**Background**
A university robotics laboratory studies walking machines whose rigid members are held in shape only by tension. It needs a wire-driven tensegrity robot that walks in a straight line by changing its own shape and tipping from foot to foot. Students will run it, repair it and restring it. Two robots are wanted a year.

**Goals**
- Walk forwards and back along a flat 2 m lane, with steps of at least 300 mm, each taking no more than 5 s.
- Stay whole when a landing snatches at any wire with 205 N.
- On a stop or a loss of power, sink to the floor without damage.
- Let a student change a broken wire without dismantling the drive.

**Constraints**
- The lane is 500 mm wide. A camera beam leaves 650 mm of headroom while the robot walks.
- Mass is at most 5 kg, so that one person can lift the robot off the lane.
- It runs indoors, on a dry, smooth floor, in sessions of a few minutes.
- It connects by one cable to the laboratory's bench: a 24 V, 10 A supply, a computer with an RS-485 port, and a latching stop button.
- Parts and purchases should stay under €5,000 a robot, with no money tied up in tooling.
- The maker is a small instrument workshop. It has machine tools, welding, 3D printing and an electronics bench. Local and online suppliers offer castings, mouldings, sheet metal, gears, springs, circuit boards, surface treatment and catalogue components.

---

**What makes it tip**

1. *Two crossed frames with a sliding crossing.* Two rectangular frames form an X, and their four crossbars are the feet. With a pivot fixed at the centre of both frames, the weight stays midway between the feet however far the X closes, and the robot never tips. So the hub slides along both frames and pivots between them. Shortening the front leg from 276 to about 190 mm brings the weight over its foot.

2. *Four wires, four winches.* Two slides and a pivot are three motions. Wires only pull, so a fourth is needed to keep all of them tight. Each wire joins neighbouring feet. Winches on the hub would need every wire led in and out again, so each winch sits on a crossbar.

3. *Frame length 570 mm between crossbar axes.* Headroom allows 650 mm; an upright frame is 570 + 18 = 588 mm. A 430 mm frame would step 304 mm with square frames, which is hardly any margin, and after the winch and stops it leaves only 92 mm of inner slide each way. This one leaves 162 mm. With square, centred frames a step is 570/√2 = 403 mm.

4. *Widths 320 and 400 mm.* The wires run in the middle plane, and a winch reaches 100 mm from there to the back of its encoder. A 240 mm frame would leave 8 mm between encoder and side rod, too little for the leads to turn out of the way. The inner frame is therefore 320 mm wide. The outer one adds 40 mm a side for the pivots, which makes 412 mm over the blocks.

**A hub that must move freely without a motor**

5. *Rolling slides.* Only the wires move the hub, so friction costs wire pull. Each 10 mm hardened rod runs in one 55 mm ball bushing. The robot's whole 40 N across the middle of two 550 mm rods bends them 0.7 mm (20 × 550³ / (48 × 205,000 × 491)); 8 mm rods would bend 1.7 mm.

6. *Pivots between the bushings.* On each side an 8 mm pin runs in two 688 bearings inside the 40 mm between rods. A 4 mm aluminium bridge joins the inner blocks and carries the boards. Dowels keep the two bushings parallel.

**Pull, speed and the landing snatch**

7. *Drum and gearmotor.* A 22 mm, 24 V motor with a 53:1 planetary head gives 1.25 N·m rated, 2 N·m peak and up to 160 rpm. On a 38 mm barrel the 1 mm wire pulls at 19.5 mm radius: 64 N rated, about 1.6 times the robot's weight. Walking needs an estimated 5 to 23 N. The 205 N snatch makes 4.0 N·m, and the head bears 4.5. A 60 mm barrel would make 6.3 N·m, well past that rating.

8. *Keep the snatch off the gearhead's shaft.* The wire pulls 14 mm in front of the gearhead. The drum therefore runs on a 6805 bearing on a cup around the gearhead, and on a flanged 686 bearing in the far arm. With the wire at mid-barrel they share 205 N as about 120 and 85 N; as it winds across, either share grows, to 146 or 100 N. The shaft is left with mainly torque, through an M5 set screw on its flat.

9. *Pin the motor arm.* The arm also carries the post that guides the neighbour's wire, 47 mm from the middle of the arm's joint. A snatch there puts up to 205 N × 47 mm = 9.6 N·m on the joint. Two M2.5 screws at about 1.2 kN hold roughly 4 N·m by friction. Two 3 mm spring pins, 11 mm apart, take the moment: about 0.9 kN each, against 3.2 kN in single shear.

10. *Crossbars in 7075.* A snatch whose line passes 58 mm from the tube's axis twists it with 12 N·m. I estimate 300 MPa at the screw windows, still to be tested. That is beyond the yield of 6061, about 275 MPa, but within that of 7075, about 500. Fatigue from repeated landings is still to be worked out.

**Keeping the wires tight and replaceable**

11. *Spring-loaded eyes.* Each wire of braided polyethylene slides through a ring on a spring from the hub, which takes up slack. At 0.146 N/mm the spring pulls 15 N at 105 mm of stretch, where a cord inside it goes taut and stops it being overstretched.

12. *Wire ends in reach.* A wire starts at a knot in a pocket on the drum's rim. It ends at a pin on the next winch, led there by a hollow post. Both knots are reached with the winch in place.

**Power, leads and stopping**

13. *One tether.* Four drivers limited to 2 A draw 8 A, and the logic rail is fused at 1 A: 9 A of the bench's 10 A. Driver, power and controller boards stand on both faces of the bridge. Each winch has a loose bundle of leads, tied to the bridge and long enough for its slide.

14. *No brakes.* Holding brakes would add mass and cost to four winches. When the stop loop opens, a relay cuts the drivers and puts a resistor across the motor rail, so that the motors brake and lower the robot slowly. Neither part is in the model yet, and the resistor must be sized for the sinking speed. Either face of the bridge can look down, so on each two rubber buffers stand 12 mm above the tallest plugs. A sinking hub also slides and turns. Collars on the outer rods stop it 130 mm each way from the middle; on bare rods it would run on until a winch met a plug, at 175 to 195 mm. A 3 mm hardened pin in each inner block stops the pivot at 40° and 140°; without it the winches would meet at 11° and 169°. The pin bears on a step milled in the outer block, because the plain flank would stop it at 50°, which walking uses.

**Making two a year within €5,000**

15. *No tooling.* Patterns, dies or moulds would be spread over two robots, so pieces are cut from stock. All winches share one set of parts, and corner and winch brackets share one shape.
- Sawn, then machined: crossbar tubes. The hardened rods need abrasive cutting and carbide drills.
- Milled 6061: brackets, arms, blocks, anchor rings. Cutter radii set the inside corners.
- Turned: cups, drums, covers and wire guides in aluminium; pins in stainless steel. Their fits lie on one axis.
- Laser-cut: the bridge, and the spring anchors, which are then bent.
- Made to drawing: springs coiled from 0.8 mm spring steel wire, and FR4 circuit boards.
- Bought: gearmotors, bearings, bushings, collars, connectors and fasteners.

**Order of assembly and service**

1. Screw the bare inner blocks to the bridge, set them parallel and ream the dowel holes. Separate them, then fit anchors, boards and buffers to the bridge.
2. Press the stop pins into the inner blocks. Build the pivots, fit the bushings, then pin and screw the bridge to the blocks.
3. Feed in the four rods. Clamp two collars on each outer rod, with 108.5 mm of rod beyond each collar.
4. Press the bearings into the loose drums and onto the loose covers, so that no press force reaches a gearhead. Build the winches.
5. Bolt the middle brackets to each crossbar and set the winch between them. Pin the motor arm. Tighten the bearing arm last, once the bearings have lined it up. Add the anchor ring and pin, then the corner brackets.
6. Screw the crossbars to the rods and square both frames.
7. Plug in and tie the leads. Hook on the springs, string the wires, tension them and zero the encoders at a measured pose.

For service, a winch comes off with its motor-side bracket.

**Check against the brief**

- Step of 300 mm: met; 366 mm in the standing pose, 403 mm with square frames.
- Step within 5 s: to be tested. All six working turns of a drum take 6/160 min = 2.3 s at rated speed.
- 2 m lane, both ways: to be tested. Five square steps twist the tether 1¼ turns, six of 366 mm 1½, and walking back undoes them.
- 205 N snatch: the gearhead has 0.5 N·m to spare. Set screw, wire guide, anchor pin and its clamp, crossbar windows and wire knots are to be tested.
- Sinking without damage: to be tested. The end stops keep the winches off the hub and off each other. At its collars an outer winch's axis is 238 − 130 = 108 mm from the pivot's; the winch reaches 31.5 mm from its axis, which leaves 76 mm, and the hub reaches 70 mm. At 40° the axes of two winches stay 108 × sin 40° = 69 mm apart and need 63 mm. With centred frames the pivot stops 285 × sin 20° + 9 = 106 mm above the floor. Off centre the hub can land on its buffers, and drum rims and hanging leads may touch the floor too. Those resting poses have to be worked out; a rim that touches needs a skid, a lead a higher tie.
- Wire change: met; both knots and the post's bore are open with the winch in place.
- Lane width: met, 412 of 500 mm without the tether, which leaves to one side; whether drift stays within 44 mm a side is to be tested. Headroom: met, 588 mm.
- Mass: met by estimate; the drawn pieces come to about 4.05 kg; to be weighed.
- Short sessions on a dry, smooth floor: to be tested, for the motors' heat and for the grip of the bare aluminium feet.
- Bench connections: met by one eight-lead tether.
- €5,000: not costed; purchases and machining must be priced before release. Stock material, shared parts, standard gearmotors and the absence of brakes serve it.

One trade-off I accept, and one point still open:
- The encoders are incremental and there are no home switches, so the pose is measured at each switch-on.
- A winch that overruns a spring's limit cord could bend its anchor. The controller must stop the winch before the cord is taut, or the 2 mm anchor must be thicker.

design.py (build123d, millimetres) builds the pieces and their assembly, and ends with product, the parts list, where each made piece names the folder of its shop programs. Its other words: bodies: what moves as one, the first standing still; joins: how the copies of a body hold; joints: a tree, each at 0 in the pose drawn; holds_by: the pair that keeps a setting, or hand, or load; lifted: off the floor for this move; flexible: thin and springy; stops: copies that meet at the end of a range; rocks: how it rocks; springs: their two ends; cables: drawn only; order: each copy with the way it comes from, and how far; show: about six seconds of the product at work; yearly: how many are made in a year; spec: the ratings, loads, sizes and flows of such a product; drives: what moves each axis; balances: it walks, flies, swims or balances; tolerances: datums, sizes and fits that matter, by piece. Part 1 of 3:

FILE: design.py
"""Wire-driven tensegrity walker: two crossed frames on a slide-pivot-slide hub, shaped by four winches."""

import math

from build123d import *


# Frames
FRAME = 570  # crossbar to crossbar
OUTER_W, INNER_W = 400, 320
TUBE_D, TUBE_WALL, TUBE_CHAMFER = 18, 1.5, 0.4
ROD_D, ROD_L, ROD_CHAMFER = 10, 550, 0.5
ROD_INSET = 7  # rod axis to the end of the crossbar
ROD_FLAT, ROD_FLAT_L = 1, 25
WINDOW_L, WINDOW_DEEP, WINDOW_R = 22, 1.8, 1.5
OPENING_L, OPENING_W, OPENING_R = 21, 7.5, 3  # trims the feather edges inside each window to a land, with wide corners, as the winch twists the tube
WINDOW_CHAMFER, CHAMFER_ARC, CHAMFER_PAST = 0.5, 30, 0.2  # over each end of a window, on a flatter arc than the tube's, so that it runs out above the corners
SEAT_D = 6  # spot face for the screw head inside the tube
OUTER_ROD, INNER_ROD = OUTER_W / 2 - ROD_INSET, INNER_W / 2 - ROD_INSET

# Screw holes
M5_CLEAR, M3_CLEAR, M25_CLEAR = 5.5, 3.4, 2.9
M3_CORE, M25_CORE, M4_CORE, M5_CORE = 2.5, 2.05, 3.3, 4.2

# Saddle brackets: the same shape holds the rods and the winch arms
BRACKET_W, BRACKET_L, BRACKET_T, BRACKET_CORNER = 20, 34, 8.5, 2
BRACKET_BACK = 6  # under the rod groove
BRACKET_ROWS = (19, 30)  # from the crossbar's axis
BRACKET_DIAGONAL = 6.5
ARM_HOLES = ((BRACKET_DIAGONAL, BRACKET_ROWS[0]), (-BRACKET_DIAGONAL, BRACKET_ROWS[1]))
ARM_CLEAR = 2.7
ARM_DOWEL, ARM_DOWEL_IN, ARM_DOWEL_WALL = (3, 8), 3.5, 0.6  # two ISO 8752 spring pins, sunk in the bracket's middle holes, carry the motor arm's moment
SADDLE_L, SADDLE_FOOT, SADDLE_FACET, SADDLE_TOP = 20, 3.5, 11, 11.5
SADDLE_ANGLE, SADDLE_SCREW = 45, WINDOW_L / 2
SADDLE_DOWEL, SADDLE_DOWEL_AT, SADDLE_DOWEL_WALL = (2, 6), 17, 0.4  # ISO 8752 spring pin that clocks the bracket on its tube, and grips its open hole
CORNER_FACE = ROD_INSET + ROD_D / 2 + BRACKET_BACK  # bracket's inner face to the end of the crossbar

# Winch: z runs along its axis, from the motor to the bearing arm; y points to the hub
WINCH_AT, WINCH_HALF = 47, 25
ARM_T = 4
ARM_IN = WINCH_HALF - ARM_T
ARM_ROOT = SADDLE_TOP + 0.5 - WINCH_AT
ARM_SIDE = ((BRACKET_W / 2, ARM_ROOT), (BRACKET_W / 2, -30), (15.5, -19), (15.5, -8))
ARM_NOSE = ((12, -5), (12, 7), (9, 10))
ARM_FILLET = 2.5
CUP_FLANGE_D, CUP_FLANGE_T, CUP_SCREW_R = 40, 4, 16.5
CUP_PILOT, CUP_BORE, CUP_SHOULDER, CUP_WALL = 25, 22.4, 28, 3  # cup inside the drum
DRUM_D, DRUM_FROM, DRUM_TO = 44, -16, 13
BARREL_D, BARREL_FROM, BARREL_TO = 38, -3, 7  # takes nine turns in one layer; the flanges stand two wires above it
FLANGE_T, SKIRT_D = 2, 42  # on the motor's side the drum is turned down under the wire guide
DRUM_ROOM_D, DRUM_HUB, DRUM_HOLLOW = 34, (-4.5, 4.5), 28
DRUM_HOLES, DRUM_HOLE_R, DRUM_SCREWS = 8, 17, (0, 3, 5)
DRUM_THREAD, DRUM_DRILL = 5, 6.5
SET_SCREW_D, SET_SCREW_L, SET_SCREW_R = 5, 8, 11  # on the shaft's flat
KNOT_D, KNOT_R = 1.5, 20  # the wire passes through the flange, and two dead turns take its pull off the hole
KNOT_POCKET, KNOT_Z = (4, 5.5), 10  # open to the outside, so that a wire is changed with the winch in place
COVER_T, COVER_BORE = 4, 3.5
COVER_PILOT, COVER_BOSS, END_PLAY = 1.5, 8, 0.3
RING_D, RING_W, RING_AT = 30, 8, -42
RING_BOSS, RING_BOSS_W = 17.5, 8
RING_EAR, RING_EAR_W, RING_SLIT, RING_SCREW = 21.5, 10, 1, 18
ANCHOR_ANGLE = 30  # from the line to the hub
PIN_D, PIN_L = 6, 8
PIN_THREAD, PIN_NECK = 6, (3, 1.2)
PIN_EYE, PIN_MOUTH, PIN_EYE_AT = 2, 3.5, 5  # countersunk, so that the wire is not cut

# Wire guide: a hollow post in an ear of the motor arm. It takes the neighbour's wire in the plane of that wire's barrel, and leads it on to the anchor pin
GUIDE_R, GUIDE_D, GUIDE_TIP, EAR_W = 26, 6, -3, 11
ARM_HEEL = (17, 18)  # square corner across from the ear
GUIDE_FOOT, GUIDE_STUD, GUIDE_CLEAR = (8, 3), (5, 8), 5.2  # hexagon and M5 stud
GUIDE_BORE, GUIDE_MOUTH, GUIDE_EXIT = 2, ((3.8, 60), (5, 120)), (3, 90)  # countersinks, polished into a bell

# Gearmotor: 22 mm high-torque planetary head with a 12 mm pilot and four M2.5 on a 17 mm circle
MOTOR_D, GEAR_L, MOTOR_L, ENCODER_L = 22, 31, 47, 10
GEAR_PILOT, GEAR_SCREW_R = 12, 8.5
SHAFT_D, SHAFT_L, SHAFT_FLAT = 6, 16, 0.5
WINCH_RATED, WINCH_PEAK, WINCH_SPEED = 1.25, 2, 960  # 30 mN m, 48 mN m at the 2 A limit and 8500 rpm, through 53:1 at 80%
LANDING = 4  # N m with which a landing snatches at a drum

# Bearings: bore, outside, width, outside of the inner ring; flange diameter and width
DRUM_BEARING = (25, 37, 7, 28.8)  # 6805
ARM_BEARING, ARM_FLANGE = (6, 13, 5, 8.2), (15, 1)  # F686ZZ
PIVOT_BEARING = (8, 16, 5, 10.6)  # 688
LEAD_IN = 0.3
SLIP, SNUG = 0.02, 0.01  # off the shaft: for pilots, and for a bearing's ring that slides on
PRESS = 0.01  # interference of a 16 mm bearing; the drum's has twice that, the journal's half
DRUM_SEAT, ARM_SEAT, PIVOT_BORE = DRUM_BEARING[1] - 2 * PRESS, ARM_BEARING[1], PIVOT_BEARING[1] - PRESS
CUP_END = DRUM_FROM + DRUM_BEARING[2]
GEAR_FACE = CUP_END - CUP_WALL

# Slider blocks: z runs along the rod, y points to the pivot
BUSH_D, BUSH_L, BUSH_GROOVE, BUSH_SPAN = 19, 55, (18, 1.3), 44  # LM10LUU
BLOCK_W, BLOCK_L, BLOCK_FRONT = 27, 46, 13
POCKET_L, POCKET_TO, POCKET_FLOOR, POCKET_R = 27, 8, 10, 4.5
CLIP_D, CLIP_T, CLIP_RECESS = 21.5, 1.2, (23, 2.5)
SIDE_HOLE_Y, SIDE_HOLE_Z = 5.5, 11
SHIM_D, SHIM_T = 10, 1
OUTER_SHIM = (14, 15.9)  # between the outer rings, so that the press does not bear on the balls
BLOCK_DOWEL, BLOCK_DOWEL_Y, BLOCK_DOWEL_Z = (3, 8), -8.5, 16  # ISO 2338 pins that set the inner blocks square on the bridge
BLOCK_DOWEL_SEAT = BLOCK_DOWEL[0] - PRESS  # the pins are tight in the block
PIVOT_HEAD, PIVOT_SLOT, PIVOT_END, PIVOT_TAIL = (10.5, 1.5), (1.2, 0.8), 6, 6.5
NUT_RECESS = (15, 3.5)
LIP_BORE = 13.5  # the shoulder that the pivot bearings stop on; the two sides' shoulders face apart, and so locate the hub both ways
PIVOT_FROM = POCKET_FLOOR + PIVOT_HEAD[1]
PIVOT_STACK = 2 * (PIVOT_BEARING[2] + SHIM_T)
PIVOT_BODY = PIVOT_STACK - 0.4  # short of the stack, so that the nut clamps the inner rings
INNER_BACK = PIVOT_FROM + PIVOT_STACK - SHIM_T
OUTER_BACK = OUTER_ROD - INNER_ROD - PIVOT_FROM - PIVOT_STACK

# Bridge between the inner blocks: x runs along the inner rods, y across the robot
BRIDGE_T, BRIDGE_W, BRIDGE_CORNER, BRIDGE_CHAMFER = 4, 44, 4, 0.3
BRIDGE_END = INNER_ROD + SIDE_HOLE_Y
BRIDGE_L = 2 * (BRIDGE_END + 5)
BRIDGE_WINDOWS, BRIDGE_WINDOW_W = ((12, 48), (58, 102), (112, 146)), 22
HORN_W, HORN_TO, HORN_Y = 12, 44, WINCH_HALF - ARM_T / 2  # the inner slide's stops, which one motor arm's ear and the other's heel meet
HORN_CAP = (1.5, 4, 8)  # rubber: wall, end and depth
ANCHOR_T, ANCHOR_W, ANCHOR_SCREW = 2, 10, 7
ANCHOR_EYE, ANCHOR_EYE_D, ANCHOR_TIP = (27, 12.5), 3, 3.5
ANCHOR_BEND, ANCHOR_BEND_R = 45, 2

# Boards, on hexagon spacers on both faces of the bridge
BOARD_T, BOARD_CORNER, BOARD_HOLE, BOARD_SCREW_X, SPACER_L = 1.6, 2, 3.2, 17, 12
DRIVER_X, DRIVER_W, DRIVER_AT, DRIVER_SCREW_Y = (-22, 42), 50, 85, (-20, 4)
MIDDLE_X, MIDDLE_W, MIDDLE_SCREW_Y = (-21, 21), 100, (-46, 46)
TAPE_T, TAPE_BAND = 0.5, (9, 20)
POST_L, POST_STUD, BUFFER_D, BUFFER_L = 25, 6, 10, 10

# Connectors: columns, rows, pitch along and across; header's length, width, height; mated height
CONNECTORS = {
    "Control": (8, 1, 2, 0, 17.9, 4.5, 6, 8),  # JST PH
    "Signal": (6, 1, 2, 0, 13.9, 4.5, 6, 8),  # JST PH
    "Motor": (2, 1, 2.5, 0, 7.4, 5.8, 7, 9.8),  # JST XH
    "Feeder": (2, 1, 3.96, 0, 7.9, 8.5, 9.4, 16.5),  # JST VH
    "Supply": (2, 2, 4.2, 5.5, 9.6, 9.6, 12.8, 23),  # Mini-Fit Jr
    "Tether": (4, 2, 4.2, 5.5, 18, 9.6, 12.8, 23),  # Mini-Fit Jr
}
HEADER_WALL, HEADER_FLOOR, KEY_W, PLUG_GRIP, FEEDER_HOLE = 0.6, 1.6, 1.6, 0.04, 1.7
# On each board: kind, x, y, turn
DRIVER_PORTS = {"J1": ("Supply", 33, 0, 0), "J2": ("Motor", 28, 21, 0), "J3": ("Signal", 15, 21, 0), "J4": ("Control", -3, 21, 0)}
POWER_PORTS = {"J1": ("Tether", -10.5, -22, 0), "J2": ("Feeder", 7, 37, 0), "J3": ("Feeder", -7, 37, 0), "J4": ("Feeder", 7, -37, 0), "J5": ("Feeder", -7, -37, 0), "J6": ("Signal", 17, 20, 90)}
CONTROL_PORTS = {"J1": ("Control", 10, 36, 0), "J2": ("Control", -10, 36, 0), "J3": ("Control", 10, -36, 0), "J4": ("Control", -10, -36, 0), "J5": ("Signal", -17, 20, 90)}

# Springs and wires
SPRING_D = 10
SPRING_WIRE, SPRING_COILS, SPRING_FREE = 0.8, 36, 46  # music wire: a step stretches them by 95, and past 115 they would take a set
SPRING_RATE = 80000 * SPRING_WIRE**4 / (8 * (SPRING_D - SPRING_WIRE) ** 3 * SPRING_COILS)  # N/mm
SPRING_LIMIT, SPRING_SWING = 105, 40  # stretch at which the cord inside each spring is taut; swing each way from its anchor's tongue
CORD_D, CORD_COIL_D, CORD_COIL_L = 0.8, 6.5, 40  # braided polyethylene; its slack lies coiled in the spring
EYE_D, EYE_WIRE = 6, 1  # polished eye that the wire slides through, on the outer hook
WIRE_D, WIRE_TURNS, DEAD_TURNS = 1, 5, 2  # braided polyethylene, and its turns on the drum
WIRE_R = (BARREL_D + WIRE_D) / 2
WRAP_BORE, WRAP_L, FLAG_L = 6.4, 16, 14
TIE_W, TIE_T, TIE_HEAD = 2.5, 1, 4.5
TIE_X, TIE_Y, TETHER_TIE = 16.5, 124, 28  # each bundle is tied to a rail of the bridge, and the tether to a horn
MOTOR_TIE_AT = -52

LEAN, OUTER_OFF, SPREAD = 31.7, 9, 75
SPRINGS = {"top": (-1, 1, -44, 97), "front": (1, 1, 57, 90), "bottom": (1, -1, 133, 77), "rear": (-1, -1, -128, 60)}
DRUM_TURN = (30, 176, 100, 146)
HUB_UP = (FRAME / 2 - OUTER_OFF) * math.cos(math.radians(LEAN))
INNER_OFF = FRAME / 2 - HUB_UP / math.cos(math.radians(SPREAD - LEAN))
WINCH_TURNS = 3  # each way; the controller sets this limit
OUTER_STOP = 130  # each way from the middle of the outer rods, until the bushings meet the collars; the winches then still clear the hub
COLLAR, COLLAR_SCREW = (24, 9), (8, 2.5)  # outside and width; seat of the screw's head, beside the slit
EAR_REACH = GUIDE_R * math.cos(math.radians(ANCHOR_ANGLE)) + EAR_W / 2
INNER_STOP = FRAME / 2 - WINCH_AT - EAR_REACH - HORN_TO - HORN_CAP[1]  # each way, until a motor arm meets a horn's cap
HORN_LONG = HORN_TO + EAR_REACH - ARM_HEEL[1]
SPREAD_RANGE = (40, 140)  # until the stop pins meet the outer blocks, with the winches clear of each other; walking uses 50 to 130
STOP_PIN, STOP_PIN_IN, STOP_PIN_R = (BLOCK_DOWEL[0], 12), 7, 19.5  # ISO 8734 pin in each inner block, and its distance from the pivot's axis
STOP_STEP = (STOP_PIN_R * math.sin(math.radians(SPREAD_RANGE[0])) - STOP_PIN[0] / 2, 5)  # in the outer block's flank: distance from the pivot's axis, and depth; the plain flank would stop the pin at 50

LOW = (Align.CENTER, Align.CENTER, Align.MIN)


def polar(r, angle):
    return r * math.cos(math.radians(angle)), r * math.sin(math.radians(angle))


def half_section(steps):
    """Outline for a revolve about z, from (diameter, z) corners."""
    with BuildSketch(Plane.XZ) as sketch:
        Polygon(*[(d / 2, z) for d, z in steps], align=None)
    return sketch.sketch


def radial(angle, r, z):
    """A plane at radius r that faces away from the z axis."""
    return Plane(origin=(*polar(r, angle), z), x_dir=(0, 0, 1), z_dir=(*polar(1, angle), 0))


def sleeve(bore, outside, length):
    with BuildPart() as part:
        with BuildSketch():
            Circle(outside / 2)
            Circle(bore / 2, mode=Mode.SUBTRACT)
        extrude(amount=length)
    return part.part


# ---------------------------------------------------------------- frames

ROD_HOLES = [end * (FRAME / 2 - row) for end in (-1, 1) for row in BRACKET_ROWS]


def make_side_rod():
    with BuildPart() as rod:
        Cylinder(ROD_D / 2, ROD_L)
        chamfer(rod.edges().filter_by(GeomType.CIRCLE), ROD_CHAMFER)
        with Locations(*[(0, -ROD_D / 2, end * ROD_L / 2) for end in (-1, 1)]):
            Box(ROD_D, 2 * ROD_FLAT, 2 * ROD_FLAT_L, mode=Mode.SUBTRACT)
        with BuildSketch(Plane.XZ):
            with Locations(*[(0, z) for z in ROD_HOLES]):
                Circle(M3_CLEAR / 2)
        extrude(amount=ROD_D, both=True, mode=Mode.SUBTRACT)
    return rod.part


def on_saddles(width, along):
    return [side * (face - along) for side in (-1, 1) for face in (WINCH_HALF, width / 2 - CORNER_FACE)]


def dowel_holes(width):
    return [radial(180 + SADDLE_ANGLE, TUBE_D / 2, z) for z in on_saddles(width, SADDLE_DOWEL_AT)]


def crossbar(width):
    """Windows face +x and +y; through each, one saddle screw is reached in the opposite wall."""
    inside = TUBE_D / 2 - TUBE_WALL
    with BuildPart() as bar:
        with BuildSketch(Plane.XY.rotated((0, 0, 270))):
            Circle(TUBE_D / 2)
            Circle(inside, mode=Mode.SUBTRACT)
        extrude(amount=width / 2, both=True)
        ends = bar.edges().group_by(Axis.Z)
        chamfer(ends[0] + ends[-1], TUBE_CHAMFER)
        windows = [radial(a, TUBE_D / 2, z) for a in (0, 2 * SADDLE_ANGLE) for z in on_saddles(width, SADDLE_SCREW)]
        sections = [Plane(w.origin, w.x_dir, w.y_dir) for w in windows]
        with BuildSketch(*sections):
            RectangleRounded(WINDOW_L, 2 * WINDOW_DEEP, WINDOW_R)
        extrude(amount=TUBE_D / 2, both=True, mode=Mode.SUBTRACT)
        for window, section in zip(windows, sections):
            with BuildSketch(section):
                Polygon(*both_sides([(WINDOW_L / 2 + WINDOW_CHAMFER - depth, depth) for depth in (-WINDOW_CHAMFER, WINDOW_CHAMFER + CHAMFER_PAST)]), align=None)
            revolve(axis=Axis(window.offset(-CHAMFER_ARC).origin, window.x_dir), mode=Mode.SUBTRACT)
        with BuildSketch(*windows):
            RectangleRounded(OPENING_L, OPENING_W, OPENING_R)
        extrude(amount=-WINDOW_DEEP - TUBE_WALL, mode=Mode.SUBTRACT)
        with Locations(*windows):
            CounterBoreHole(M3_CLEAR / 2, SEAT_D / 2, TUBE_D / 2 + inside, depth=TUBE_D + 1)
        with Locations(*dowel_holes(width)):
            Hole(SADDLE_DOWEL[0] / 2, 2 * TUBE_WALL)
    return bar.part


def make_outer_crossbar():
    return crossbar(OUTER_W)


def make_inner_crossbar():
    return crossbar(INNER_W)


def saddle_side():
    """Right half of the saddle's outline: foot, side, and the facet that the nut sits on."""
    reach = SADDLE_FACET / math.sin(math.radians(SADDLE_ANGLE))
    return [(BRACKET_W / 2, SADDLE_FOOT), (BRACKET_W / 2, reach - BRACKET_W / 2), (reach - SADDLE_TOP, SADDLE_TOP)]


def plate_side():
    return [(BRACKET_W / 2, SADDLE_FOOT), (BRACKET_W / 2, BRACKET_L - BRACKET_CORNER), (BRACKET_W / 2 - BRACKET_CORNER, BRACKET_L)]


def both_sides(side):
    return [*side, *[(-x, y) for x, y in reversed(side)]]


ON_CROWN = radial(90, SADDLE_TOP, SADDLE_DOWEL_AT)


def saddle_bracket(middle_d, diagonal_d):
    """z is the crossbar's axis; the saddle lies above z = 0, the grooved plate below."""
    with BuildPart() as bracket:
        for side, length in ((plate_side(), -BRACKET_T), (saddle_side(), SADDLE_L)):
            with BuildSketch():
                Polygon(*both_sides(side), align=None)
                Circle(TUBE_D / 2, mode=Mode.SUBTRACT)
            extrude(amount=length)
        with BuildSketch(Plane.XZ):
            with Locations((0, -BRACKET_BACK - ROD_D / 2)):
                Circle(ROD_D / 2)
        extrude(amount=-BRACKET_L, mode=Mode.SUBTRACT)
        with Locations(*[(0, y) for y in BRACKET_ROWS]):
            Hole(middle_d / 2, BRACKET_T)
        with Locations(*ARM_HOLES):
            Hole(diagonal_d / 2, BRACKET_T)
        with Locations(*[radial(90 + s * SADDLE_ANGLE, SADDLE_FACET, SADDLE_SCREW) for s in (-1, 1)]):
            Hole(M3_CLEAR / 2, SADDLE_FACET / 2)
        with Locations(ON_CROWN):
            Hole(SADDLE_DOWEL[0] / 2, SADDLE_TOP / 2)
    return bracket.part


def make_bracket():
    """At the corners: the middle holes are tapped M3 for the rod."""
    return saddle_bracket(3, ARM_CLEAR)


def make_winch_bracket():
    """The middle holes are plain, for the motor arm's pins; the screws have play enough for the bearing arm to line up with the drum."""
    return saddle_bracket(ARM_DOWEL[0], M25_CLEAR)


# ---------------------------------------------------------------- winch

CUP_SCREWS = [polar(CUP_SCREW_R, a) for a in range(45, 360, 90)]
GEAR_SCREWS = [polar(GEAR_SCREW_R, a) for a in range(0, 360, 90)]
COVER_HOLES = [polar(DRUM_HOLE_R, k * 360 / DRUM_HOLES) for k in range(DRUM_HOLES)]
ARM_SCREWS = [(x, y - WINCH_AT) for x, y in ARM_HOLES]
MOTOR_ARM_SCREWS = [(s * x, y) for x, y in ARM_SCREWS for s in (1, -1)]
MOTOR_ARM_DOWELS = [(0, y - WINCH_AT) for y in BRACKET_ROWS]
EAR = polar(GUIDE_R, 90 + ANCHOR_ANGLE)
SET_SCREW_ANGLE, KNOT_ANGLE = 0, 90 + 180 / DRUM_HOLES


def bearing_arm_outline():
    with BuildSketch() as outline:
        Polygon(*both_sides(ARM_SIDE + ARM_NOSE), align=None)
        fillet([v for v in outline.vertices() if round(v.Y) in (ARM_SIDE[1][1], ARM_NOSE[0][1])], ARM_FILLET)
    return outline.sketch


def motor_arm_outline():
    with BuildSketch() as outline:
        Polygon(*both_sides(ARM_SIDE), align=None)
        Circle(CUP_FLANGE_D / 2)
        fillet([v for v in outline.vertices() if ARM_SIDE[2][1] < v.Y < ARM_SIDE[3][1] or round(v.Y) == ARM_SIDE[1][1]], ARM_FILLET)
        SlotCenterPoint(Vector(EAR) / 2, EAR, EAR_W)
        Rectangle(*ARM_HEEL, align=(Align.MIN, Align.MIN))
        fillet([v for v in outline.vertices() if v.Y > 1 and CUP_FLANGE_D / 2 - 0.01 < math.hypot(v.X, v.Y) < GUIDE_R], ARM_FILLET)
    return outline.sketch


def make_bearing_arm():
    """z = 0 lies on the bracket, as on the motor arm."""
    with BuildPart() as arm:
        extrude(bearing_arm_outline(), amount=ARM_T)
        with Locations((0, 0, ARM_T)):
            CounterSinkHole(ARM_SEAT / 2, ARM_SEAT / 2 + LEAD_IN, counter_sink_angle=90)
        with Locations(*ARM_SCREWS):
            Hole(2.5 / 2)
    return arm.part


def make_motor_arm():
    """Serves either way up: on the inner frame it is turned over, which brings its ear to the other side."""
    with BuildPart() as arm:
        extrude(motor_arm_outline(), amount=ARM_T)
        with Locations(Pos(0, 0, ARM_T), Rot(180, 0, 0)):
            CounterSinkHole(CUP_PILOT / 2, CUP_PILOT / 2 + LEAD_IN, counter_sink_angle=90)
        with Locations(*MOTOR_ARM_SCREWS):
            Hole(2.5 / 2)
        with Locations(*MOTOR_ARM_DOWELS):
            Hole(ARM_DOWEL[0] / 2)
        with Locations(*CUP_SCREWS):
            Hole(M25_CLEAR / 2)
        with Locations(EAR):
            Hole(GUIDE_CLEAR / 2)
    return arm.part


GUIDE_SHOULDER, GUIDE_END = GUIDE_FOOT[1] - ARM_IN, -ARM_IN - GUIDE_STUD[1]
GUIDE_POST = [(GUIDE_D - 0.4, GUIDE_TIP), (GUIDE_D, GUIDE_TIP - 0.2), (GUIDE_D, GUIDE_SHOULDER)]
GUIDE_TAIL = [(GUIDE_STUD[0] - 1.2, GUIDE_END), (GUIDE_STUD[0], GUIDE_END + 0.6), (GUIDE_STUD[0], -ARM_IN)]


def make_wire_guide():
    with BuildPart() as guide:
        revolve(half_section([(GUIDE_BORE, GUIDE_TIP), *GUIDE_POST, (GUIDE_D, -ARM_IN), *GUIDE_TAIL[::-1], (GUIDE_BORE, GUIDE_END)]), Axis.Z)
        with BuildSketch(Plane.XY.offset(-ARM_IN)):
            RegularPolygon(GUIDE_FOOT[0] / 2, 6, major_radius=False)
            Circle(GUIDE_BORE / 2, mode=Mode.SUBTRACT)
        extrude(amount=GUIDE_FOOT[1])
        for end, (mouth, angle) in (*[(Pos(0, 0, GUIDE_TIP), cone) for cone in GUIDE_MOUTH], (Pos(0, 0, GUIDE_END) * Rot(180, 0, 0), GUIDE_EXIT)):
            with Locations(end):
                CounterSinkHole(GUIDE_BORE / 2, mouth / 2, depth=GUIDE_D, counter_sink_angle=angle)
    return guide.part


CUP_FLANGE_TO = CUP_FLANGE_T - ARM_IN
CUP_NOSE = [(CUP_PILOT - 1, CUP_END), (CUP_PILOT - SNUG, CUP_END - 0.5), (CUP_PILOT - SNUG, DRUM_FROM), (CUP_SHOULDER, DRUM_FROM), (CUP_SHOULDER, CUP_FLANGE_TO), (CUP_FLANGE_D, CUP_FLANGE_TO)]
CUP_TAIL = [(CUP_PILOT - 1, -WINCH_HALF), (CUP_PILOT - SLIP, 0.5 - WINCH_HALF), (CUP_PILOT - SLIP, -ARM_IN), (CUP_FLANGE_D, -ARM_IN)]
CUP_INSIDE = [(CUP_BORE, -WINCH_HALF), (CUP_BORE, GEAR_FACE), (GEAR_PILOT + 0.6, GEAR_FACE), (GEAR_PILOT, GEAR_FACE + 0.3), (GEAR_PILOT, CUP_END)]


def make_motor_cup():
    with BuildPart() as cup:
        revolve(half_section(CUP_NOSE + CUP_TAIL[::-1] + CUP_INSIDE), Axis.Z)
        with Locations(*[(x, y, CUP_FLANGE_TO) for x, y in CUP_SCREWS]):
            Hole(2.5 / 2, CUP_FLANGE_T)
        with Locations(*[(x, y, CUP_END) for x, y in GEAR_SCREWS]):
            Hole(ARM_CLEAR / 2, CUP_WALL)
    return cup.part


DRUM_MOTOR_SIDE = [(DRUM_BEARING[1] + 1, DRUM_FROM), (DRUM_SEAT, DRUM_FROM + 0.5), (DRUM_SEAT, CUP_END), (DRUM_ROOM_D, CUP_END), (DRUM_ROOM_D, DRUM_HUB[0]), (SHAFT_D + 0.8, DRUM_HUB[0]), (SHAFT_D, DRUM_HUB[0] + 0.4)]
DRUM_COVER_SIDE = [(DRUM_HOLLOW + 0.6, DRUM_TO), (DRUM_HOLLOW, DRUM_TO - 0.3), (DRUM_HOLLOW, DRUM_HUB[1]), (SHAFT_D, DRUM_HUB[1])]
DRUM_SKIRT = [(SKIRT_D - 1, DRUM_FROM), (SKIRT_D, DRUM_FROM + 0.5), (SKIRT_D, BARREL_FROM - FLANGE_T - (DRUM_D - SKIRT_D) / 2), (DRUM_D, BARREL_FROM - FLANGE_T)]
DRUM_BARREL = [(DRUM_D, BARREL_FROM - 0.5), (DRUM_D - 1, BARREL_FROM), (BARREL_D, BARREL_FROM), (BARREL_D, BARREL_TO), (DRUM_D - 1, BARREL_TO), (DRUM_D, BARREL_TO + 0.5)]
ON_BARREL, ON_RIM = radial(SET_SCREW_ANGLE, BARREL_D / 2, 0), radial(KNOT_ANGLE, DRUM_D / 2, KNOT_Z)
KNOT_HOLE = (*polar(KNOT_R, KNOT_ANGLE), DRUM_TO)


def make_drum():
    with BuildPart() as drum:
        revolve(half_section(DRUM_SKIRT + DRUM_BARREL + [(DRUM_D, DRUM_TO - 0.5), (DRUM_D - 1, DRUM_TO)] + DRUM_COVER_SIDE + DRUM_MOTOR_SIDE[::-1]), Axis.Z)
        with Locations(*[(x, y, DRUM_TO) for x, y in COVER_HOLES]):
            CounterBoreHole(M25_CORE / 2, 2.5 / 2, DRUM_THREAD, depth=DRUM_DRILL)
        with Locations(ON_BARREL):
            CounterBoreHole(SET_SCREW_D / 2, M5_CLEAR / 2, BARREL_D / 2 - SET_SCREW_R, depth=BARREL_D / 2)
        with Locations(ON_RIM):
            Hole(KNOT_POCKET[0] / 2, KNOT_POCKET[1])
        with Locations(KNOT_HOLE):
            Hole(KNOT_D / 2, DRUM_TO - BARREL_TO + 1)
    return drum.part


COVER_TO = DRUM_TO + COVER_T
COVER_SHOULDER = WINCH_HALF - ARM_BEARING[2] - END_PLAY
JOURNAL = ARM_BEARING[0] + PRESS / 2
COVER_OUTSIDE = [(JOURNAL - 0.6, WINCH_HALF), (JOURNAL, WINCH_HALF - 0.3), (JOURNAL, COVER_SHOULDER), (COVER_BOSS, COVER_SHOULDER), (COVER_BOSS, COVER_TO), (DRUM_D - 1, COVER_TO), (DRUM_D, COVER_TO - 0.5)]
COVER_INSIDE = [(DRUM_HOLLOW - 0.6, DRUM_TO - COVER_PILOT), (DRUM_HOLLOW - SLIP, DRUM_TO - COVER_PILOT + 0.3), (DRUM_HOLLOW - SLIP, DRUM_TO), (DRUM_D, DRUM_TO)]


def make_drum_cover():
    with BuildPart() as cover:
        revolve(half_section(COVER_OUTSIDE + COVER_INSIDE[::-1] + [(COVER_BORE, DRUM_TO - COVER_PILOT), (COVER_BORE, WINCH_HALF)]), Axis.Z)
        with Locations(*[(x, y, COVER_TO) for x, y in COVER_HOLES]):
            Hole(M25_CLEAR / 2, COVER_T)
    return cover.part


def anchor_ring_outline():
    with BuildSketch() as outline:
        Circle(RING_D / 2)
        Rectangle(RING_EAR, RING_EAR_W, align=(Align.MIN, Align.CENTER))
        Rectangle(RING_BOSS_W, RING_BOSS, align=(Align.CENTER, Align.MIN))
        fillet([v for v in outline.vertices() if abs(math.hypot(v.X, v.Y) - RING_D / 2) < 0.01], ARM_FILLET - 0.5)
    return outline.sketch


def make_anchor_ring():
    """Slit collar on the gearhead; its boss takes the anchor pin."""
    with BuildPart() as ring:
        extrude(anchor_ring_outline(), amount=RING_W)
        Hole(MOTOR_D / 2)
        with BuildSketch():
            Rectangle(RING_EAR, RING_SLIT, align=(Align.MIN, Align.CENTER))
        extrude(amount=RING_W, mode=Mode.SUBTRACT)
        with Locations(Plane((RING_SCREW, RING_EAR_W / 2, RING_W / 2), z_dir=(0, 1, 0))):
            CounterBoreHole(2.5 / 2, M25_CLEAR / 2, RING_EAR_W / 2, depth=RING_EAR_W)
        with Locations(radial(90, RING_BOSS, RING_W / 2)):
            Hole(4 / 2, RING_BOSS / 2)
    return ring.part


PIN_MOUTHS = [radial(a, PIN_D / 2, PIN_EYE_AT) for a in (0, 180)]
PIN_STUD = [(3, -PIN_THREAD), (4, 0.5 - PIN_THREAD), (4, -PIN_NECK[1]), (PIN_NECK[0], -PIN_NECK[1]), (PIN_NECK[0], 0), (PIN_D, 0)]


def make_anchor_pin():
    with BuildPart() as pin:
        revolve(half_section([(0, -PIN_THREAD), *PIN_STUD, (PIN_D, PIN_L), (0, PIN_L)]), Axis.Z)
        with Locations(*PIN_MOUTHS):
            CounterSinkHole(PIN_EYE / 2, PIN_MOUTH / 2, depth=PIN_D / 2, counter_sink_angle=90)
    return pin.part


# ---------------------------------------------------------------- hub


def block(back):
    """Slider block with its window; the two side holes take the bridge."""
    with BuildPart() as part:
        with Locations((0, -BLOCK_FRONT)):
            Box(BLOCK_W, BLOCK_FRONT + back, BLOCK_L, align=(Align.CENTER, Align.MIN, Align.CENTER))
        with BuildSketch(Plane.XZ.offset(-POCKET_FLOOR)):
            with Locations((POCKET_TO, 0)):
                RectangleRounded(2 * BLOCK_W, POCKET_L, POCKET_R, align=(Align.MAX, Align.CENTER))
        extrude(amount=POCKET_FLOOR + BLOCK_FRONT, mode=Mode.SUBTRACT)
        with Locations(Pos(0, 0, BLOCK_L / 2), Rot(180, 0, 0) * Pos(0, 0, BLOCK_L / 2)):
            CounterBoreHole(BUSH_D / 2, CLIP_RECESS[0] / 2, CLIP_RECESS[1], depth=BLOCK_L / 2)
        with Locations(*[Plane((BLOCK_W / 2, SIDE_HOLE_Y, s * SIDE_HOLE_Z), z_dir=(1, 0, 0)) for s in (-1, 1)]):
            Hole(3 / 2, BLOCK_W / 3)
    return part.part


POCKET = Plane.XZ.offset(-POCKET_FLOOR)


def make_outer_block():
    with BuildPart() as part:
        add(block(OUTER_BACK))
        with Locations(POCKET):
            CounterBoreHole(PIVOT_END / 2, NUT_RECESS[0] / 2, NUT_RECESS[1], depth=OUTER_BACK - POCKET_FLOOR)
        with Locations((STOP_STEP[0], OUTER_BACK - STOP_STEP[1], 0)):
            Box(BLOCK_W, BLOCK_W, 2 * BLOCK_L, align=(Align.MIN, Align.MIN, Align.CENTER), mode=Mode.SUBTRACT)
    return part.part


BLOCK_DOWELS = [Plane((BLOCK_W / 2, BLOCK_DOWEL_Y, s * BLOCK_DOWEL_Z), z_dir=(1, 0, 0)) for s in (-1, 1)]
BLOCK_DOWEL_DEEP = BLOCK_DOWEL[1] - BRIDGE_T + 1
STOP_HOLE = Plane((0, INNER_BACK, STOP_PIN_R), z_dir=(0, 1, 0))


def make_inner_block():
    with BuildPart() as part:
        add(block(INNER_BACK))
        with Locations(Plane((0, INNER_BACK, 0), z_dir=(0, 1, 0))):
            CounterBoreHole(LIP_BORE / 2, PIVOT_BORE / 2, INNER_BACK - PIVOT_FROM, depth=INNER_BACK - POCKET_FLOOR)
            CounterSinkHole(LIP_BORE / 2, PIVOT_BORE / 2 + LEAD_IN, depth=1, counter_sink_angle=90)
        with Locations(*BLOCK_DOWELS):
            Hole(BLOCK_DOWEL_SEAT / 2, BLOCK_DOWEL_DEEP)
        with Locations(STOP_HOLE):
            Hole(BLOCK_DOWEL_SEAT / 2, STOP_PIN_IN + 1)
    return part.part


PIVOT_TIP = PIVOT_STACK + PIVOT_TAIL
PIVOT_SEAT = PIVOT_BEARING[0] - SNUG
PIVOT_STEPS = [(PIVOT_END - 1, PIVOT_TIP), (PIVOT_END - SLIP, PIVOT_TIP - 0.5), (PIVOT_END - SLIP, PIVOT_BODY), (PIVOT_SEAT - 0.4, PIVOT_BODY), (PIVOT_SEAT, PIVOT_BODY - 0.3), (PIVOT_SEAT, 0), (PIVOT_HEAD[0], 0)]


def make_pivot_pin():
    with BuildPart() as pin:
        revolve(half_section([(0, PIVOT_TIP), *PIVOT_STEPS, (PIVOT_HEAD[0], -PIVOT_HEAD[1]), (0, -PIVOT_HEAD[1])]), Axis.Z)
        with Locations((0, 0, -PIVOT_HEAD[1])):
            Box(2 * PIVOT_HEAD[0], PIVOT_SLOT[0], 2 * PIVOT_SLOT[1], mode=Mode.SUBTRACT)
    return pin.part


BRIDGE_SCREWS = [(x, y) for x in (-SIDE_HOLE_Z, SIDE_HOLE_Z) for y in (-BRIDGE_END, BRIDGE_END)]
BRIDGE_DOWELS = [(x, s * (INNER_ROD + BLOCK_DOWEL_Y)) for x in (-BLOCK_DOWEL_Z, BLOCK_DOWEL_Z) for s in (-1, 1)]
ANCHOR_SCREWS = [(-ANCHOR_SCREW, 0), (ANCHOR_SCREW, 0)]
DRIVER_SCREWS = [(s * BOARD_SCREW_X, y) for y in DRIVER_SCREW_Y for s in (-1, 1)]
MIDDLE_SCREWS = [(s * BOARD_SCREW_X, y) for y in MIDDLE_SCREW_Y for s in (-1, 1)]
SPACER_HOLES = MIDDLE_SCREWS + [(x, y + at) for at in (DRIVER_AT, -DRIVER_AT) for x, y in DRIVER_SCREWS]
BRIDGE_BOLT_HOLES = BRIDGE_SCREWS + ANCHOR_SCREWS + SPACER_HOLES
TIE_HALF = (WRAP_BORE + TIE_T) / 2
TIE_HOLES = [(x, y + s * TIE_HALF) for x in (-TIE_X, TIE_X) for y in (-TIE_Y, TIE_Y) for s in (-1, 1)] + [(s * TIE_HALF - TETHER_TIE, -HORN_Y) for s in (-1, 1)]


def bridge_outline():
    with BuildSketch() as outline:
        RectangleRounded(BRIDGE_W, BRIDGE_L, BRIDGE_CORNER)
        with Locations((HORN_TO, -HORN_Y)):
            Rectangle(HORN_TO + HORN_LONG, HORN_W, align=(Align.MAX, Align.CENTER))
        fillet([v for v in outline.vertices() if abs(v.X) < HORN_TO - 1 and abs(v.Y + HORN_Y) < HORN_W], BRIDGE_CORNER)
        for start, end in BRIDGE_WINDOWS:
            with Locations((0, (start + end) / 2), (0, -(start + end) / 2)):
                RectangleRounded(BRIDGE_WINDOW_W, end - start, BRIDGE_CORNER, mode=Mode.SUBTRACT)
        with Locations(*TIE_HOLES):
            Circle(M3_CLEAR / 2, mode=Mode.SUBTRACT)
    return outline.sketch


def make_bridge():
    """Every edge that a hand, a lead or a cable tie meets is broken on both faces."""
    with BuildPart() as bridge:
        extrude(bridge_outline(), amount=BRIDGE_T)
        chamfer(bridge.faces().filter_by(Axis.Z).edges(), BRIDGE_CHAMFER)
        with Locations(*BRIDGE_BOLT_HOLES):
            Hole(M3_CLEAR / 2)
        with Locations(*BRIDGE_DOWELS):
            Hole(BLOCK_DOWEL[0] / 2)
    return bridge.part


ANCHOR_RISE = (ANCHOR_EYE[1] - ANCHOR_T / 2) / math.sin(math.radians(ANCHOR_BEND))  # knee to eye, along the tongue
ANCHOR_KNEE = ANCHOR_EYE[0] - ANCHOR_RISE * math.cos(math.radians(ANCHOR_BEND))
ANCHOR_SETBACK = (ANCHOR_BEND_R + ANCHOR_T / 2) * math.tan(math.radians(ANCHOR_BEND / 2))
ANCHOR_BASE, ANCHOR_TONGUE = ANCHOR_KNEE - ANCHOR_SETBACK, ANCHOR_RISE - ANCHOR_SETBACK


def tongue_outline():
    with BuildSketch() as outline:
        Polygon((0, -ANCHOR_W / 2), (ANCHOR_TONGUE, -ANCHOR_TIP), (ANCHOR_TONGUE, ANCHOR_TIP), (0, ANCHOR_W / 2), align=None)
        with Locations((ANCHOR_TONGUE, 0)):
            Circle(ANCHOR_TIP)
            Circle(ANCHOR_EYE_D / 2, mode=Mode.SUBTRACT)
    return outline.sketch


def make_spring_anchor():
    knee = Axis((ANCHOR_BASE, 0, ANCHOR_T + ANCHOR_BEND_R), (0, -1, 0))
    with BuildPart() as anchor:
        Box(ANCHOR_BASE, ANCHOR_W, ANCHOR_T, align=(Align.MIN, Align.CENTER, Align.MIN))
        revolve(anchor.faces().sort_by(Axis.X)[-1], knee, ANCHOR_BEND)
        extrude(tongue_outline().moved(Pos(ANCHOR_BASE, 0)).rotate(knee, ANCHOR_BEND), amount=ANCHOR_T)
        mirror(about=Plane.YZ)
        with Locations(*ANCHOR_SCREWS):
            Hole(M3_CLEAR / 2)
    return anchor.part


HOOK_IN = (ANCHOR_EYE_D - SPRING_WIRE) / 2  # the hook bears on the far side of its hole
HOOK_OUT = EYE_D - 2 * EYE_WIRE - (SPRING_WIRE + WIRE_D) / 2  # from the outer hook to the wire


def spring_length(name):
    return SPRINGS[name][3] - HOOK_IN - HOOK_OUT


def spring(name):
    return sleeve(SPRING_D - 2 * SPRING_WIRE, SPRING_D, spring_length(name))


def make_top_spring():
    return spring("top")


def make_front_spring():
    return spring("front")


def make_bottom_spring():
    return spring("bottom")


def make_rear_spring():
    return spring("rear")


def bare_board(across, width, screws, feeders=()):
    with BuildPart() as board:
        with BuildSketch():
            with Locations((sum(across) / 2, 0)):
                RectangleRounded(across[1] - across[0], width, BOARD_CORNER)
            with Locations(*screws):
                Circle(BOARD_HOLE / 2, mode=Mode.SUBTRACT)
            for place in feeders:
                with Locations(place), Locations(*contacts("Feeder")):
                    Circle(FEEDER_HOLE / 2, mode=Mode.SUBTRACT)
        extrude(amount=BOARD_T)
    return board.part


def make_driver_board():
    return bare_board(DRIVER_X, DRIVER_W, DRIVER_SCREWS)


def make_power_board():
    return bare_board(MIDDLE_X, MIDDLE_W, MIDDLE_SCREWS, [(x, y) for kind, x, y, _ in POWER_PORTS.values() if kind == "Feeder"])


def make_controller_board():
    return bare_board(MIDDLE_X, MIDDLE_W, MIDDLE_SCREWS)


# ---------------------------------------------------------------- bought parts

HEADS = {2.5: (4.5, 2.5, 2), 3: (5.5, 3, 2.5)}  # ISO 4762: diameter, height, key


def cap_screw(d, length):
    head, high, key = HEADS[d]
    with BuildPart() as screw:
        revolve(half_section([(0, -length), (0.76 * d, -length), (d, 0.12 * d - length), (d, 0), (head, 0), (head, 0.9 * high), (0.91 * head, high), (0, high)]), Axis.Z)
        with BuildSketch(Plane.XY.offset(high)):
            RegularPolygon(key / 2, 6, major_radius=False)
        extrude(amount=-0.55 * high, mode=Mode.SUBTRACT)
    return screw.part


def button_screw(length):
    """ISO 7380 M3."""
    with BuildPart() as screw:
        revolve(half_section([(0, -length), (2.3, -length), (3, 0.4 - length), (3, 0), (5.7, 0), (5.7, 0.25), (5.2, 0.7), (2.6, 1.65), (0, 1.65)]), Axis.Z)
        with BuildSketch(Plane.XY.offset(1.65)):
            RegularPolygon(1, 6, major_radius=False)
        extrude(amount=-1, mode=Mode.SUBTRACT)
    return screw.part


def set_screw(d, length):
    """ISO 4026."""
    with BuildPart() as screw:
        revolve(half_section([(0, -length), (0.76 * d, -length), (d, 0.12 * d - length), (d, 0), (0, 0)]), Axis.Z)
        with BuildSketch():
            RegularPolygon(d / 4, 6, major_radius=False)
        extrude(amount=-0.6 * d, mode=Mode.SUBTRACT)
    return screw.part


def dowel(d, length):
    """ISO 2338."""
    with BuildPart() as pin:
        Cylinder(d / 2, length, align=LOW)
        chamfer(pin.edges().filter_by(GeomType.CIRCLE), d / 10)
    return pin.part


def spring_pin(d, length, wall):
    with BuildPart() as pin:
        add(dowel(d, length))
        Hole(d / 2 - wall)
    return pin.part


def hexagon(d, flats, high):
    with BuildPart() as nut:
        with BuildSketch():
            RegularPolygon(flats / 2, 6, major_radius=False)
            Circle(d / 2, mode=Mode.SUBTRACT)
        extrude(amount=high)
    return nut.part


STUD_L, SPACER_THREAD, POST_THREAD = 8, 6, 8


def stud_spacer(length, stud, tapped):
    with BuildPart() as spacer:
        with BuildSketch():
            RegularPolygon(5.5 / 2, 6, major_radius=False)
        extrude(amount=length)
        Cylinder(3 / 2, stud, align=(Align.CENTER, Align.CENTER, Align.MAX))
        with Locations((0, 0, length)):
            Hole(3 / 2, tapped)
    return spacer.part


def rubber_buffer():
    with BuildPart() as buffer:
        Cylinder(BUFFER_D / 2, BUFFER_L, align=LOW)
        fillet(buffer.edges().sort_by(Axis.Z)[-1], 1)
        Cylinder(3 / 2, POST_STUD, align=(Align.CENTER, Align.CENTER, Align.MAX))
    return buffer.part


def horn_cap():
    """The horn's end lies at z = 0."""
    wall, end, depth = HORN_CAP
    with BuildPart() as cap:
        with BuildSketch(Plane.XY.offset(-depth)):
            RectangleRounded(BRIDGE_T + 2 * wall, HORN_W + 2 * wall, wall)
        extrude(amount=depth + end)
        Box(BRIDGE_T - 0.1, HORN_W - 0.1, depth, align=(Align.CENTER, Align.CENTER, Align.MAX), mode=Mode.SUBTRACT)
    return cap.part


def stop_collar():
    """Clamp collar with its screw; the bushing meets the face at z = 0."""
    d, width = COLLAR
    seat = Pos(*COLLAR_SCREW, width / 2) * Rot(-90, 0, 0)
    bolt = seat * cap_screw(3, 8)
    with BuildPart() as collar:
        add(sleeve(ROD_D, d, width))
        with Locations((d / 2, 0, 0)):
            Box(d - ROD_D + 2, RING_SLIT, 4 * width, mode=Mode.SUBTRACT)
        with Locations(seat):
            Cylinder(3, d, align=LOW, mode=Mode.SUBTRACT)
        add(bolt)
    return collar.part


def inner_ring(size):
    return sleeve(size[0], size[3], size[2])


def outer_ring(size, flange=None):
    """With its balls and shields; a flange lies at z = 0."""
    with BuildPart() as ring:
        Cylinder(size[1] / 2, size[2], align=LOW)
        if flange:
            Cylinder(flange[0] / 2, flange[1], align=LOW)
        Hole(size[3] / 2 + 0.05)
        with Locations((0, 0, 0), (0, 0, size[2])):
            Cylinder(size[1] / 2 - size[2] / 6, 0.6, mode=Mode.SUBTRACT)
    return ring.part


def ball_bushing():
    with BuildPart() as bush:
        Cylinder(BUSH_D / 2 - 0.005, BUSH_L)
        chamfer(bush.edges().filter_by(GeomType.CIRCLE), 0.5)
        with BuildSketch(Plane.XZ):
            with Locations(*[(BUSH_D / 2, s * (BUSH_SPAN - BUSH_GROOVE[1]) / 2) for s in (-1, 1)]):
                Rectangle(BUSH_D - BUSH_GROOVE[0], BUSH_GROOVE[1])
        revolve(axis=Axis.Z, mode=Mode.SUBTRACT)
        Hole(ROD_D / 2 + 0.02)
        with Locations((0, 0, -BUSH_L / 2), (0, 0, BUSH_L / 2)):
            Cylinder(BUSH_D / 2 - 2, 1, mode=Mode.SUBTRACT)
    return bush.part


def snap_ring():
    with BuildPart() as ring:
        add(sleeve(BUSH_GROOVE[0], CLIP_D, CLIP_T))
        with Locations((CLIP_D / 2, 0, 0)):
            Box(CLIP_D / 2, 3, 4 * CLIP_T, mode=Mode.SUBTRACT)
    return ring.part


def gearmotor():
    """Gearhead and motor; the face is at z = 0."""
    d, back = MOTOR_D, -GEAR_L - MOTOR_L
    steps = [(SHAFT_D, 2), (GEAR_PILOT - SLIP, 2), (GEAR_PILOT - SLIP, 0), (d - 1, 0), (d, -0.5)]
    for seam in (-GEAR_L, -GEAR_L - 6, back + 9):
        steps += [(d, seam + 0.4), (d - 0.8, seam), (d, seam - 0.4)]
    with BuildPart() as case:
        revolve(half_section(steps + [(d, back), (0, back), (0, -8), (SHAFT_D, -8)]), Axis.Z)
        with Locations(*GEAR_SCREWS):
            Hole(2.5 / 2, 4.5)
    return case.part

def gearmotor_shaft():
    with BuildPart() as shaft:
        revolve(half_section([(0, -7.9), (SHAFT_D - 0.04, -7.9), (SHAFT_D - 0.04, 3), (SHAFT_D - SNUG, 3), (SHAFT_D - SNUG, SHAFT_L - 0.4), (SHAFT_D - 0.8, SHAFT_L), (0, SHAFT_L)]), Axis.Z)
        with Locations((SHAFT_D / 2, 0, SHAFT_L)):
            Box(2 * SHAFT_FLAT, SHAFT_D, 24, mode=Mode.SUBTRACT)
    return shaft.part


def encoder():
    with BuildPart() as cap:
        Cylinder(MOTOR_D / 2, ENCODER_L, align=LOW)
        fillet(cap.edges().sort_by(Axis.Z)[0], 1)
    return cap.part


def eye_ring():
    with BuildPart() as ring:
        Torus(EYE_D / 2 - EYE_WIRE / 2, EYE_WIRE / 2)
    return ring.part


def header(kind):
    """Shrouded header with a keyway in one wall."""
    *_, length, width, high, _ = CONNECTORS[kind]
    with BuildPart() as part:
        Box(length, width, high, align=LOW)
        with BuildSketch(Plane.XY.offset(HEADER_FLOOR)):
            Rectangle(length - 2 * HEADER_WALL, width - 2 * HEADER_WALL)
            Rectangle(KEY_W, width, align=(Align.CENTER, Align.MIN))
        extrude(amount=high, mode=Mode.SUBTRACT)
    return part.part


def contacts(kind):
    columns, rows, along, across = CONNECTORS[kind][:4]
    return [((c - (columns - 1) / 2) * along, ((rows - 1) / 2 - r) * across) for r in range(rows) for c in range(columns)]


def plug(kind):
    """Crimp housing with its key, as it sits in the header."""
    _, _, pitch, _, length, width, high, mated = CONNECTORS[kind]
    with BuildPart() as part:
        with BuildSketch(Plane.XY.offset(HEADER_FLOOR)):
            Rectangle(length - 2 * HEADER_WALL + PLUG_GRIP, width - 2 * HEADER_WALL + PLUG_GRIP)
            Rectangle(KEY_W, width / 2, align=(Align.CENTER, Align.MIN))
        extrude(amount=high - HEADER_FLOOR)
        with BuildSketch(Plane.XY.offset(high)):
            Rectangle(length, width)
        extrude(amount=mated - high)
        with BuildSketch(Plane.XY.offset(mated)):
            with Locations(*contacts(kind)):
                Rectangle(0.75 * pitch, 0.75 * pitch)
        extrude(amount=-1.5, mode=Mode.SUBTRACT)
    return part.part


def tape_wrap(flag=False):
    with BuildPart() as tape:
        Cylinder(WRAP_BORE / 2 + TAPE_T, WRAP_L)
        if flag:
            with BuildSketch(Plane.XZ):
                Polygon((0, -WRAP_L / 2), (FLAG_L, 0), (FLAG_L - 3, WRAP_L / 2), (0, WRAP_L / 2), align=None)
            extrude(amount=TAPE_T / 2, both=True)
        Hole(WRAP_BORE / 2)
    return tape.part


TIE_UP = (BRIDGE_T + WRAP_BORE) / 2  # middle of a tied bundle, from the middle of the bridge


def cable_tie():
    """Through two holes of the bridge, and round a bundle that runs along x."""
    with BuildPart() as tie:
        with BuildSketch(Plane.YZ):
            for grow, mode in ((TIE_T, Mode.ADD), (0, Mode.SUBTRACT)):
                with Locations((0, TIE_UP)):
                    Circle(WRAP_BORE / 2 + grow, mode=mode)
                    Rectangle(WRAP_BORE + 2 * grow, TIE_UP + BRIDGE_T / 2 + grow, align=(Align.CENTER, Align.MAX), mode=mode)
            with Locations((WRAP_BORE / 2, BRIDGE_T / 2)):
                Rectangle(TIE_HEAD, TIE_HEAD, align=(Align.MIN, Align.MIN))
        extrude(amount=TIE_W / 2, both=True)
    return tie.part


def motor_tie():
    with BuildPart() as tie:
        add(sleeve(MOTOR_D, MOTOR_D + 2 * TIE_T, TIE_W))
        with Locations((0, MOTOR_D / 2, TIE_W / 2)):
            Box(TIE_HEAD, TIE_HEAD, TIE_HEAD, align=(Align.CENTER, Align.MIN, Align.CENTER))
    return tie.part


BOARD_UP = BRIDGE_T / 2 + SPACER_L  # a board's underside, from the middle of the bridge


def tape_band():
    """Wound round a pair of driver boards, over the shoulders of their small plugs."""
    top = BOARD_UP + BOARD_T
    (_, motor_x, *_), (_, control_x, *_) = DRIVER_PORTS["J2"], DRIVER_PORTS["J4"]
    motor, control = CONNECTORS["Motor"], CONNECTORS["Control"]
    half = [(DRIVER_X[1], BOARD_UP), (DRIVER_X[1], top), (motor_x + motor[4] / 2, top + motor[7]), (motor_x - motor[4] / 2, top + motor[7]), (control_x - control[4] / 2, top + control[7]), (DRIVER_X[0], top)]
    with BuildPart() as tape:
        with BuildSketch(Plane.XZ.offset(-TAPE_BAND[1])):
            inside = Polygon(*half, *[(-x, -z) for x, z in half], align=None)
            offset(amount=TAPE_T, kind=Kind.INTERSECTION)
            add(inside, mode=Mode.SUBTRACT)
        extrude(amount=TAPE_BAND[1] - TAPE_BAND[0])
    return tape.part


# ---------------------------------------------------------------- places

FLIP, SPIN = Rot(0, 180, 0), Rot(0, 0, 180)
CENTRE = Pos(0, 0, HUB_UP + TUBE_D / 2)
SLIDERS, HUB = CENTRE * Rot(0, -LEAN, 0), CENTRE * Rot(0, SPREAD - LEAN, 0)
OUTER, INNER = SLIDERS * Pos(0, 0, OUTER_OFF), HUB * Pos(0, 0, INNER_OFF)
ACROSS = Plane(origin=(0, 0, 0), x_dir=(-1, 0, 0), z_dir=(0, 1, 0)).location  # z along the crossbars, y along the rods


def at(place, x=0, y=0, z=0):
    return (place * Pos(x, y, z)).position


def way(place, x=0, y=0, z=1):
    return (at(place, x, y, z) - at(place)).normalized()


def feet(outer, inner):
    """The four crossbars in the order of the wires: outer top, inner top, outer bottom, inner bottom."""
    return [frame * end * Pos(0, 0, -FRAME / 2) * ACROSS for end in (FLIP, Pos()) for frame in (outer, inner)]


def winches(outer, inner):
    """The inner frame's winches are turned round, so that the motors balance."""
    return [foot * (FLIP if k % 2 else Pos()) * Pos(0, WINCH_AT) for k, foot in enumerate(feet(outer, inner))]


def anchor_ring_at(k):
    if k % 2:
        return Pos(0, 0, RING_AT + RING_W) * Rot(0, 0, -ANCHOR_ANGLE) * FLIP
    return Pos(0, 0, RING_AT) * Rot(0, 0, ANCHOR_ANGLE)


def guide_at(k):
    return Pos(-EAR[0] if k % 2 else EAR[0], EAR[1]) * Rot(0, 0, 30)


ON_BOSS = radial(90, RING_BOSS, RING_W / 2).location
FEET, WINCHES = feet(OUTER, INNER), winches(OUTER, INNER)
DRUMS = [winch * Rot(0, 0, turn) for winch, turn in zip(WINCHES, DRUM_TURN)]
RINGS = [winch * anchor_ring_at(k) for k, winch in enumerate(WINCHES)]
GUIDES = [winch * guide_at(k) for k, winch in enumerate(WINCHES)]
FRAME_OF = ["outer frame", "inner frame"] * 2
BRACKETS = [foot * side * Pos(0, 0, -face) for foot, width in zip(FEET, (OUTER_W, INNER_W) * 2) for face in (width / 2 - CORNER_FACE, WINCH_HALF) for side in (Pos(), FLIP)]
CORNERS, ARM_BRACKETS = [b for k, b in enumerate(BRACKETS) if k % 4 < 2], [b for k, b in enumerate(BRACKETS) if k % 4 >= 2]
MOTOR_BRACKETS = [ARM_BRACKETS[2 * k + k % 2] for k in range(4)]
BOLTS = [b * radial(90 + s * SADDLE_ANGLE, 0, SADDLE_SCREW).location for b in BRACKETS for s in (-1, 1)]
RODS = [frame * side * Pos(0, -y, 0) for frame, y in ((OUTER, OUTER_ROD), (INNER, INNER_ROD)) for side in (Pos(), SPIN)]
COLLARS = [rod * end * Pos(0, 0, OUTER_STOP + BUSH_L / 2) for rod in RODS[:2] for end in (Pos(), FLIP)]
OUTER_BLOCKS = [SLIDERS * side * Pos(0, -OUTER_ROD, 0) for side in (Pos(), SPIN)]
INNER_BLOCKS = [HUB * side * Pos(0, -INNER_ROD, 0) * SPIN for side in (Pos(), Rot(180, 0, 0))]
BLOCKS = OUTER_BLOCKS + INNER_BLOCKS
PIVOTS = [b * Pos(0, PIVOT_FROM) * ACROSS for b in INNER_BLOCKS]
PIVOT_BEARINGS = [p * end for p in PIVOTS for end in (Pos(), Pos(0, 0, PIVOT_STACK - SHIM_T) * FLIP)]
BRIDGE_X = -(BLOCK_W + BRIDGE_T) / 2
LOWER = HUB * Plane(origin=(BRIDGE_X, 0, 0), x_dir=(0, 0, 1), z_dir=(1, 0, 0)).location  # middle of the bridge, looking out of each face
UPPER = LOWER * FLIP
DRIVER_SIDES = ((UPPER, 1), (LOWER, -1), (LOWER, 1), (UPPER, -1))  # each driver lies on its motor's side of the wires' plane
DRIVERS = [face * Pos(0, side * DRIVER_AT, BOARD_UP) for face, side in DRIVER_SIDES]
TIES = [face * Pos(TIE_X, side * TIE_Y) for face, side in DRIVER_SIDES] + [LOWER * Pos(-TETHER_TIE, -HORN_Y) * Rot(0, 0, -90)]
HORNS = [HUB * Pos(BRIDGE_X, HORN_Y, HORN_TO), HUB * Pos(BRIDGE_X, HORN_Y, -HORN_LONG) * FLIP]
POWER, CONTROLLER = LOWER * Pos(0, 0, BOARD_UP), UPPER * Pos(0, 0, BOARD_UP)
BOARDS = [*[(f"Driver board-{k + 1}", place, DRIVER_PORTS, DRIVER_SCREWS) for k, place in enumerate(DRIVERS)], ("Power board-1", POWER, POWER_PORTS, MIDDLE_SCREWS), ("Controller board-1", CONTROLLER, CONTROL_PORTS, MIDDLE_SCREWS)]
POSTED = [("Driver board-1", DRIVER_SCREWS[3]), ("Driver board-2", DRIVER_SCREWS[2]), ("Driver board-3", DRIVER_SCREWS[2]), ("Driver board-4", DRIVER_SCREWS[3])]  # here a buffer's post stands in place of the screw, back to back with the other face's
BOARD_SCREWS, POSTS = [[(name, place * Pos(*spot, BOARD_T)) for name, place, _, spots in BOARDS for spot in spots if ((name, spot) in POSTED) == posted] for posted in (False, True)]


def port(board, spec):
    return board * Pos(spec[1], spec[2], BOARD_T) * Rot(0, 0, spec[3])


def ports(kind):
    return [(name, port(place, spec)) for name, place, specs, _ in BOARDS for spec in specs.values() if spec[0] == kind]


def spring_place(name):
    """From the hole that a spring hooks into, along the spring, in the hub's coordinates."""
    side, end, lean, _ = SPRINGS[name]
    return Pos(BRIDGE_X + side * (BRIDGE_T / 2 + ANCHOR_EYE[1]), 0, end * ANCHOR_EYE[0]) * Rot(0, lean, 0)


SPRING_AT = {name: HUB * spring_place(name) for name in SPRINGS}

# ---------------------------------------------------------------- wires and leads

ALONG_Y = Vector(0, 1, 0)


def pay_off(winch, target):
    """Angle on the drum at which the wire leaves for the target."""
    seen = at(winch.inverse(), *target)
    return math.degrees(math.atan2(seen.Y, seen.X) + math.acos(WIRE_R / math.hypot(seen.X, seen.Y)))


def span(k, units, eye):
    """Wire k leaves its drum for a spring's eye, and goes on to the next winch's guide: the angle on the drum, and the two ends."""
    leave, after = pay_off(units[k], eye), (k + 1) % 4
    return leave, at(units[k], *polar(WIRE_R, leave)), at(units[after] * guide_at(after), z=GUIDE_TIP + WIRE_D / 2)


EYES = [at(SPRING_AT[name], z=reach) for name, (*_, reach) in SPRINGS.items()]
EYE_OF = [f"{name} eye" for name in SPRINGS]
